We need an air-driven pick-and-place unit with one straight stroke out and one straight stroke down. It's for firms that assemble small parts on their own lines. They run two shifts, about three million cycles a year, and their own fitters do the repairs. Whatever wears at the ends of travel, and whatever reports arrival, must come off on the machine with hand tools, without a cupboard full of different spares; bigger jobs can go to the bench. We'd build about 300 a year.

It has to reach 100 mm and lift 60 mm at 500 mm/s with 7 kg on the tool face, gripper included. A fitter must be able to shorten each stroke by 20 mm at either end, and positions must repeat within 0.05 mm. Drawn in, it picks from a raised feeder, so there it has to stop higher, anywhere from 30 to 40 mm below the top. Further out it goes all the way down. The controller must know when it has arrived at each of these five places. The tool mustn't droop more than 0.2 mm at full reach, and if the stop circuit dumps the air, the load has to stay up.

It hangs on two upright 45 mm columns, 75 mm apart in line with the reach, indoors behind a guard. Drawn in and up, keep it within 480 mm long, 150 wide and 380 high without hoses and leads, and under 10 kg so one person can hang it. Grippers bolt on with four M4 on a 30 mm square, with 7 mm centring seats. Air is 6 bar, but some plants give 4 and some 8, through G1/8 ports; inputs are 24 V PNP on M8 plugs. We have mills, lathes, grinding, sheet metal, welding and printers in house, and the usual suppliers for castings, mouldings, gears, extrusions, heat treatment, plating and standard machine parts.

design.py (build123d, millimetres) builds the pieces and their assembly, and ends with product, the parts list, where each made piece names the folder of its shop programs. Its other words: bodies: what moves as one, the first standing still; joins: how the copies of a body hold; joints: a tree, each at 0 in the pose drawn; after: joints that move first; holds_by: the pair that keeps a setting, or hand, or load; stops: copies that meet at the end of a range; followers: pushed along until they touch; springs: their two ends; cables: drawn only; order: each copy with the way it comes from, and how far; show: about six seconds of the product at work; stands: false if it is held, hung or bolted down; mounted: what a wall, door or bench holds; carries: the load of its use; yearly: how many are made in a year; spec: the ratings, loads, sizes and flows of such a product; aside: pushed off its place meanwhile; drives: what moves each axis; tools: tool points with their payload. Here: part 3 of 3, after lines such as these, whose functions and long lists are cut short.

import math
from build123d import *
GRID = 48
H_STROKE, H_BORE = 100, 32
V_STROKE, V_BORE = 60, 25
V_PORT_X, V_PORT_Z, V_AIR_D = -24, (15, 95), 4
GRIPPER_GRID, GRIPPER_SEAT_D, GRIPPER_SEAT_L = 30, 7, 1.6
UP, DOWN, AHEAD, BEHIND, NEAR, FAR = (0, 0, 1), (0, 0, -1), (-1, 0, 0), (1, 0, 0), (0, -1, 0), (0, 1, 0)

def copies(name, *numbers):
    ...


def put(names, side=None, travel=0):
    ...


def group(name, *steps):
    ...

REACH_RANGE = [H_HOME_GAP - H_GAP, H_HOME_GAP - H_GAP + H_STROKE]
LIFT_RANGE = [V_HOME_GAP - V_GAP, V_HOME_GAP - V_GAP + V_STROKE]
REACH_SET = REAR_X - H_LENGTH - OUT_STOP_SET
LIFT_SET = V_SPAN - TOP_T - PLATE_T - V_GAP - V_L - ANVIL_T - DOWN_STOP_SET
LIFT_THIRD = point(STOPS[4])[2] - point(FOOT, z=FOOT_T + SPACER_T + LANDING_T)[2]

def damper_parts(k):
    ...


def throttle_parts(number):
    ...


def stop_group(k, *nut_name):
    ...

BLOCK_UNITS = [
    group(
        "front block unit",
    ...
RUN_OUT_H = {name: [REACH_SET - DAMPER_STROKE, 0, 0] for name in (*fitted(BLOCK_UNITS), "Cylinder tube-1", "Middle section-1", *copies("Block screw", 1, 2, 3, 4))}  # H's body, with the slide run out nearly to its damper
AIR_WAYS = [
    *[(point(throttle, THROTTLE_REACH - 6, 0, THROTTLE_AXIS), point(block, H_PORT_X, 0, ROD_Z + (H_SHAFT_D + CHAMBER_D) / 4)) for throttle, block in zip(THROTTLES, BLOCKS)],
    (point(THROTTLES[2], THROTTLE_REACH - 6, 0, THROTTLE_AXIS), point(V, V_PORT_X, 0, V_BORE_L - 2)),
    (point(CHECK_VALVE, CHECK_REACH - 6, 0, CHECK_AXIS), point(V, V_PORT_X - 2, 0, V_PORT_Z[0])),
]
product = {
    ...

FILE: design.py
    # Screws, pads and push pins are set with medium threadlocker: M4 1.5 Nm, M5 5.3 Nm, M6 9 Nm; the bracket screw and the rod clamp screw (10.9) 12 Nm; the lock screws 2.7 Nm dry.
    # The rod nut takes 2 Nm with the ram up, so that the rod finds its centre; a key through the socket wrench holds the rod.
    # H's shaft screws get their last turn once the rear plate holds the shafts. V's slide is finished and tested alone;
    # then H is run out, and an angle key reaches V's four screws behind the front plate.
    "order": [
        group(
            "V slide",
            put("V body-1"),
            put(copies("V ball bush", 1, 2), DOWN, 35),
            put([*copies("V ball bush", 3, 4), "Anvil-1"], UP, 35),
            put(["Anvil screw-1", "Strike pad-5"], UP, 15),
            group("V cap unit", put("Cylinder cap-1"), put("Wiper seal-1", DOWN, 10), put("Cap O-ring-1", UP, 10)),
            group("V piston unit", put("V piston-1"), put("V piston rod-1", DOWN, 15), put("V piston seal-1", DOWN, 105), put("V guide ring-1", UP, 10)),
            put("@V piston unit", DOWN, 100),
            put("@V cap unit", DOWN, 40),
            put("Cap circlip-1", DOWN, 30),
            group("tool plate unit", put("Tool plate-1"), put([*copies("Push pin", 1, 2), *copies("V shaft", 1, 2)], UP, 15), put(copies("Tool plate screw", 1, 2), DOWN, 30)),
            put("@tool plate unit", DOWN, 180),
            put("Rod washer-1", DOWN, 15),
            put("Rod nut-1", DOWN, 15),
            put(damper_parts(2), UP, 90),
            put("Lock pin-1", NEAR, 30),
            put("Damper set screw-1", NEAR, 15),
            stop_group(2, "Stop nut-1"),
            put("@up stop unit", UP, 25),
            put("Top plate-1", UP, 30),
            put([*copies("Top plate screw", 1, 2), "Bracket dowel-1"], UP, 30),
            put("Stop bracket-1", UP, 15),
            put("Bracket screw-1", UP, 35),
            stop_group(3, "Stop nut-2"),
            put("@down stop unit", UP, 40),
            stop_group(4, "Stop nut-3"),
            put("@third stop unit", UP, 70),
            put([*damper_parts(3)], UP, 70),
            put([*damper_parts(4)], UP, 80),
            put(copies("Damper nut", 1, 2), UP, 60),
            put(copies("Centring sleeve", 9, 10), DOWN, 10),
            put("Tool adapter-1", DOWN, 10),
            put(copies("Module screw", 5, 6, 7, 8), DOWN, 30),
            put(["Port plug-1", "Vent valve-1"], FAR, 10),
            put(throttle_parts(3), NEAR, 10),
            put(["Check valve screw-1", "Check valve banjo-1"], NEAR, 10),
        ),
        *BLOCK_UNITS,
        group("H piston unit", put("H piston-1"), put("Piston seal O-ring-1", AHEAD, 10), put("H piston seal-1", AHEAD, 10), put("Guide ring-1", BEHIND, 15)),
        group("front plate unit", put("Front plate-1"), put(copies("Strike pad", 1, 2), BEHIND, 10), put("Strike pad-6", UP, 10), put(copies("Centring sleeve", 7, 8), AHEAD, 10)),
        group("rear plate unit", put("Rear plate-1"), put(copies("Strike pad", 3, 4), AHEAD, 10)),
        put("H piston rod-1"),
        put("Piston bore O-ring-1", BEHIND, 200),
        put("Piston circlip-1", AHEAD, 170),
        put("@H piston unit", BEHIND, 200),
        put("Piston circlip-2", BEHIND, 200),
        put("Cylinder tube-1", BEHIND, 290),
        put("Middle section-1", BEHIND, 290),
        put("@front block unit", AHEAD, 140),
        put(copies("Block screw", 1, 2), AHEAD, 70),
        put("@rear block unit", BEHIND, 230),
        put(copies("Block screw", 3, 4), BEHIND, 70),
        put("H guide shaft-1", BEHIND, 360),
        put("@front plate unit", AHEAD, 20),
        put(copies("H shaft screw", 1, 2), AHEAD, 35),
        put("@rear plate unit", BEHIND, 20),
        put("Shaft set screw-1", NEAR, 25),
        put("Rod clamp screw-1", NEAR, 40),
        put("@V slide", AHEAD, 50),
        {**put(copies("Module screw", 1, 2, 3, 4), BEHIND, 30), "aside": RUN_OUT_H},
        put("Cover-1", UP, 95),
        put("Cover top screw-1", UP, 15),
        put("Cover screw-1", NEAR, 15),
        put("Cover screw-2", FAR, 15),
        put("Cover floor-1", BEHIND, 125),
        put(throttle_parts(1), UP, 40),
        put(throttle_parts(2), UP, 20),
        group(
            "clamp unit",
            put("Column clamp-1"),
            put(copies("Pinch washer", 1, 2), AHEAD, 10),
            put(copies("Pinch screw", 1, 2), AHEAD, 60),
            put(copies("Pinch washer", 3, 4), BEHIND, 10),
            put(copies("Pinch screw", 3, 4), BEHIND, 60),
            put(copies("Centring sleeve", 1, 2), UP, 10),
        ),
        put("@clamp unit", DOWN, 20),
        put(copies("Base screw", 1, 2, 3, 4), DOWN, 55),
    ],
    "show": [
        {"move": {"reach": REACH_RANGE[0]}, "seconds": 0.4},
        {"move": {"lift": LIFT_THIRD}, "seconds": 0.7},
        {"move": {"lift": LIFT_RANGE[0]}, "seconds": 0.7},
        {"move": {"reach": REACH_SET}, "seconds": 1.2},
        {"move": {"lift": LIFT_SET}, "seconds": 0.9},
        {"move": {"lift": LIFT_RANGE[0]}, "seconds": 0.9},
        {"move": {"reach": 0, "lift": 0}, "seconds": 1.2},
    ],
    "carries": [{"on": ["Tool adapter-1"], "newtons": 70}],
    # It hangs on two columns of the machine, behind that machine's guard: the gaps at the plates are open.
    "stands": False,
    "mounted": ["Column clamp-1"],
    "spec": {
        "grams": 8000,
        "volts": 24,
        "mates": [["Middle section-1", f"holes {GRID}"], ["Tool adapter-1", f"holes {GRIPPER_GRID}"], ["Guide block-1", "G1/8"], ["V body-1", "G1/8"]],
        "work": [{"drive": "reach", "by": "fluid", "out": "reach", "travel": H_STROKE}, {"drive": "lift", "by": "fluid", "out": "lift", "travel": V_STROKE}],
        "loads": [{"in": "Cylinder tube-1", "bar": 8}, {"in": "V body-1", "bar": 8}],
        "flows": [{"of": "air", "bar": 6, "in": socket_point, "out": chamber, "bore": V_AIR_D - 1} for socket_point, chamber in AIR_WAYS],
    },
}
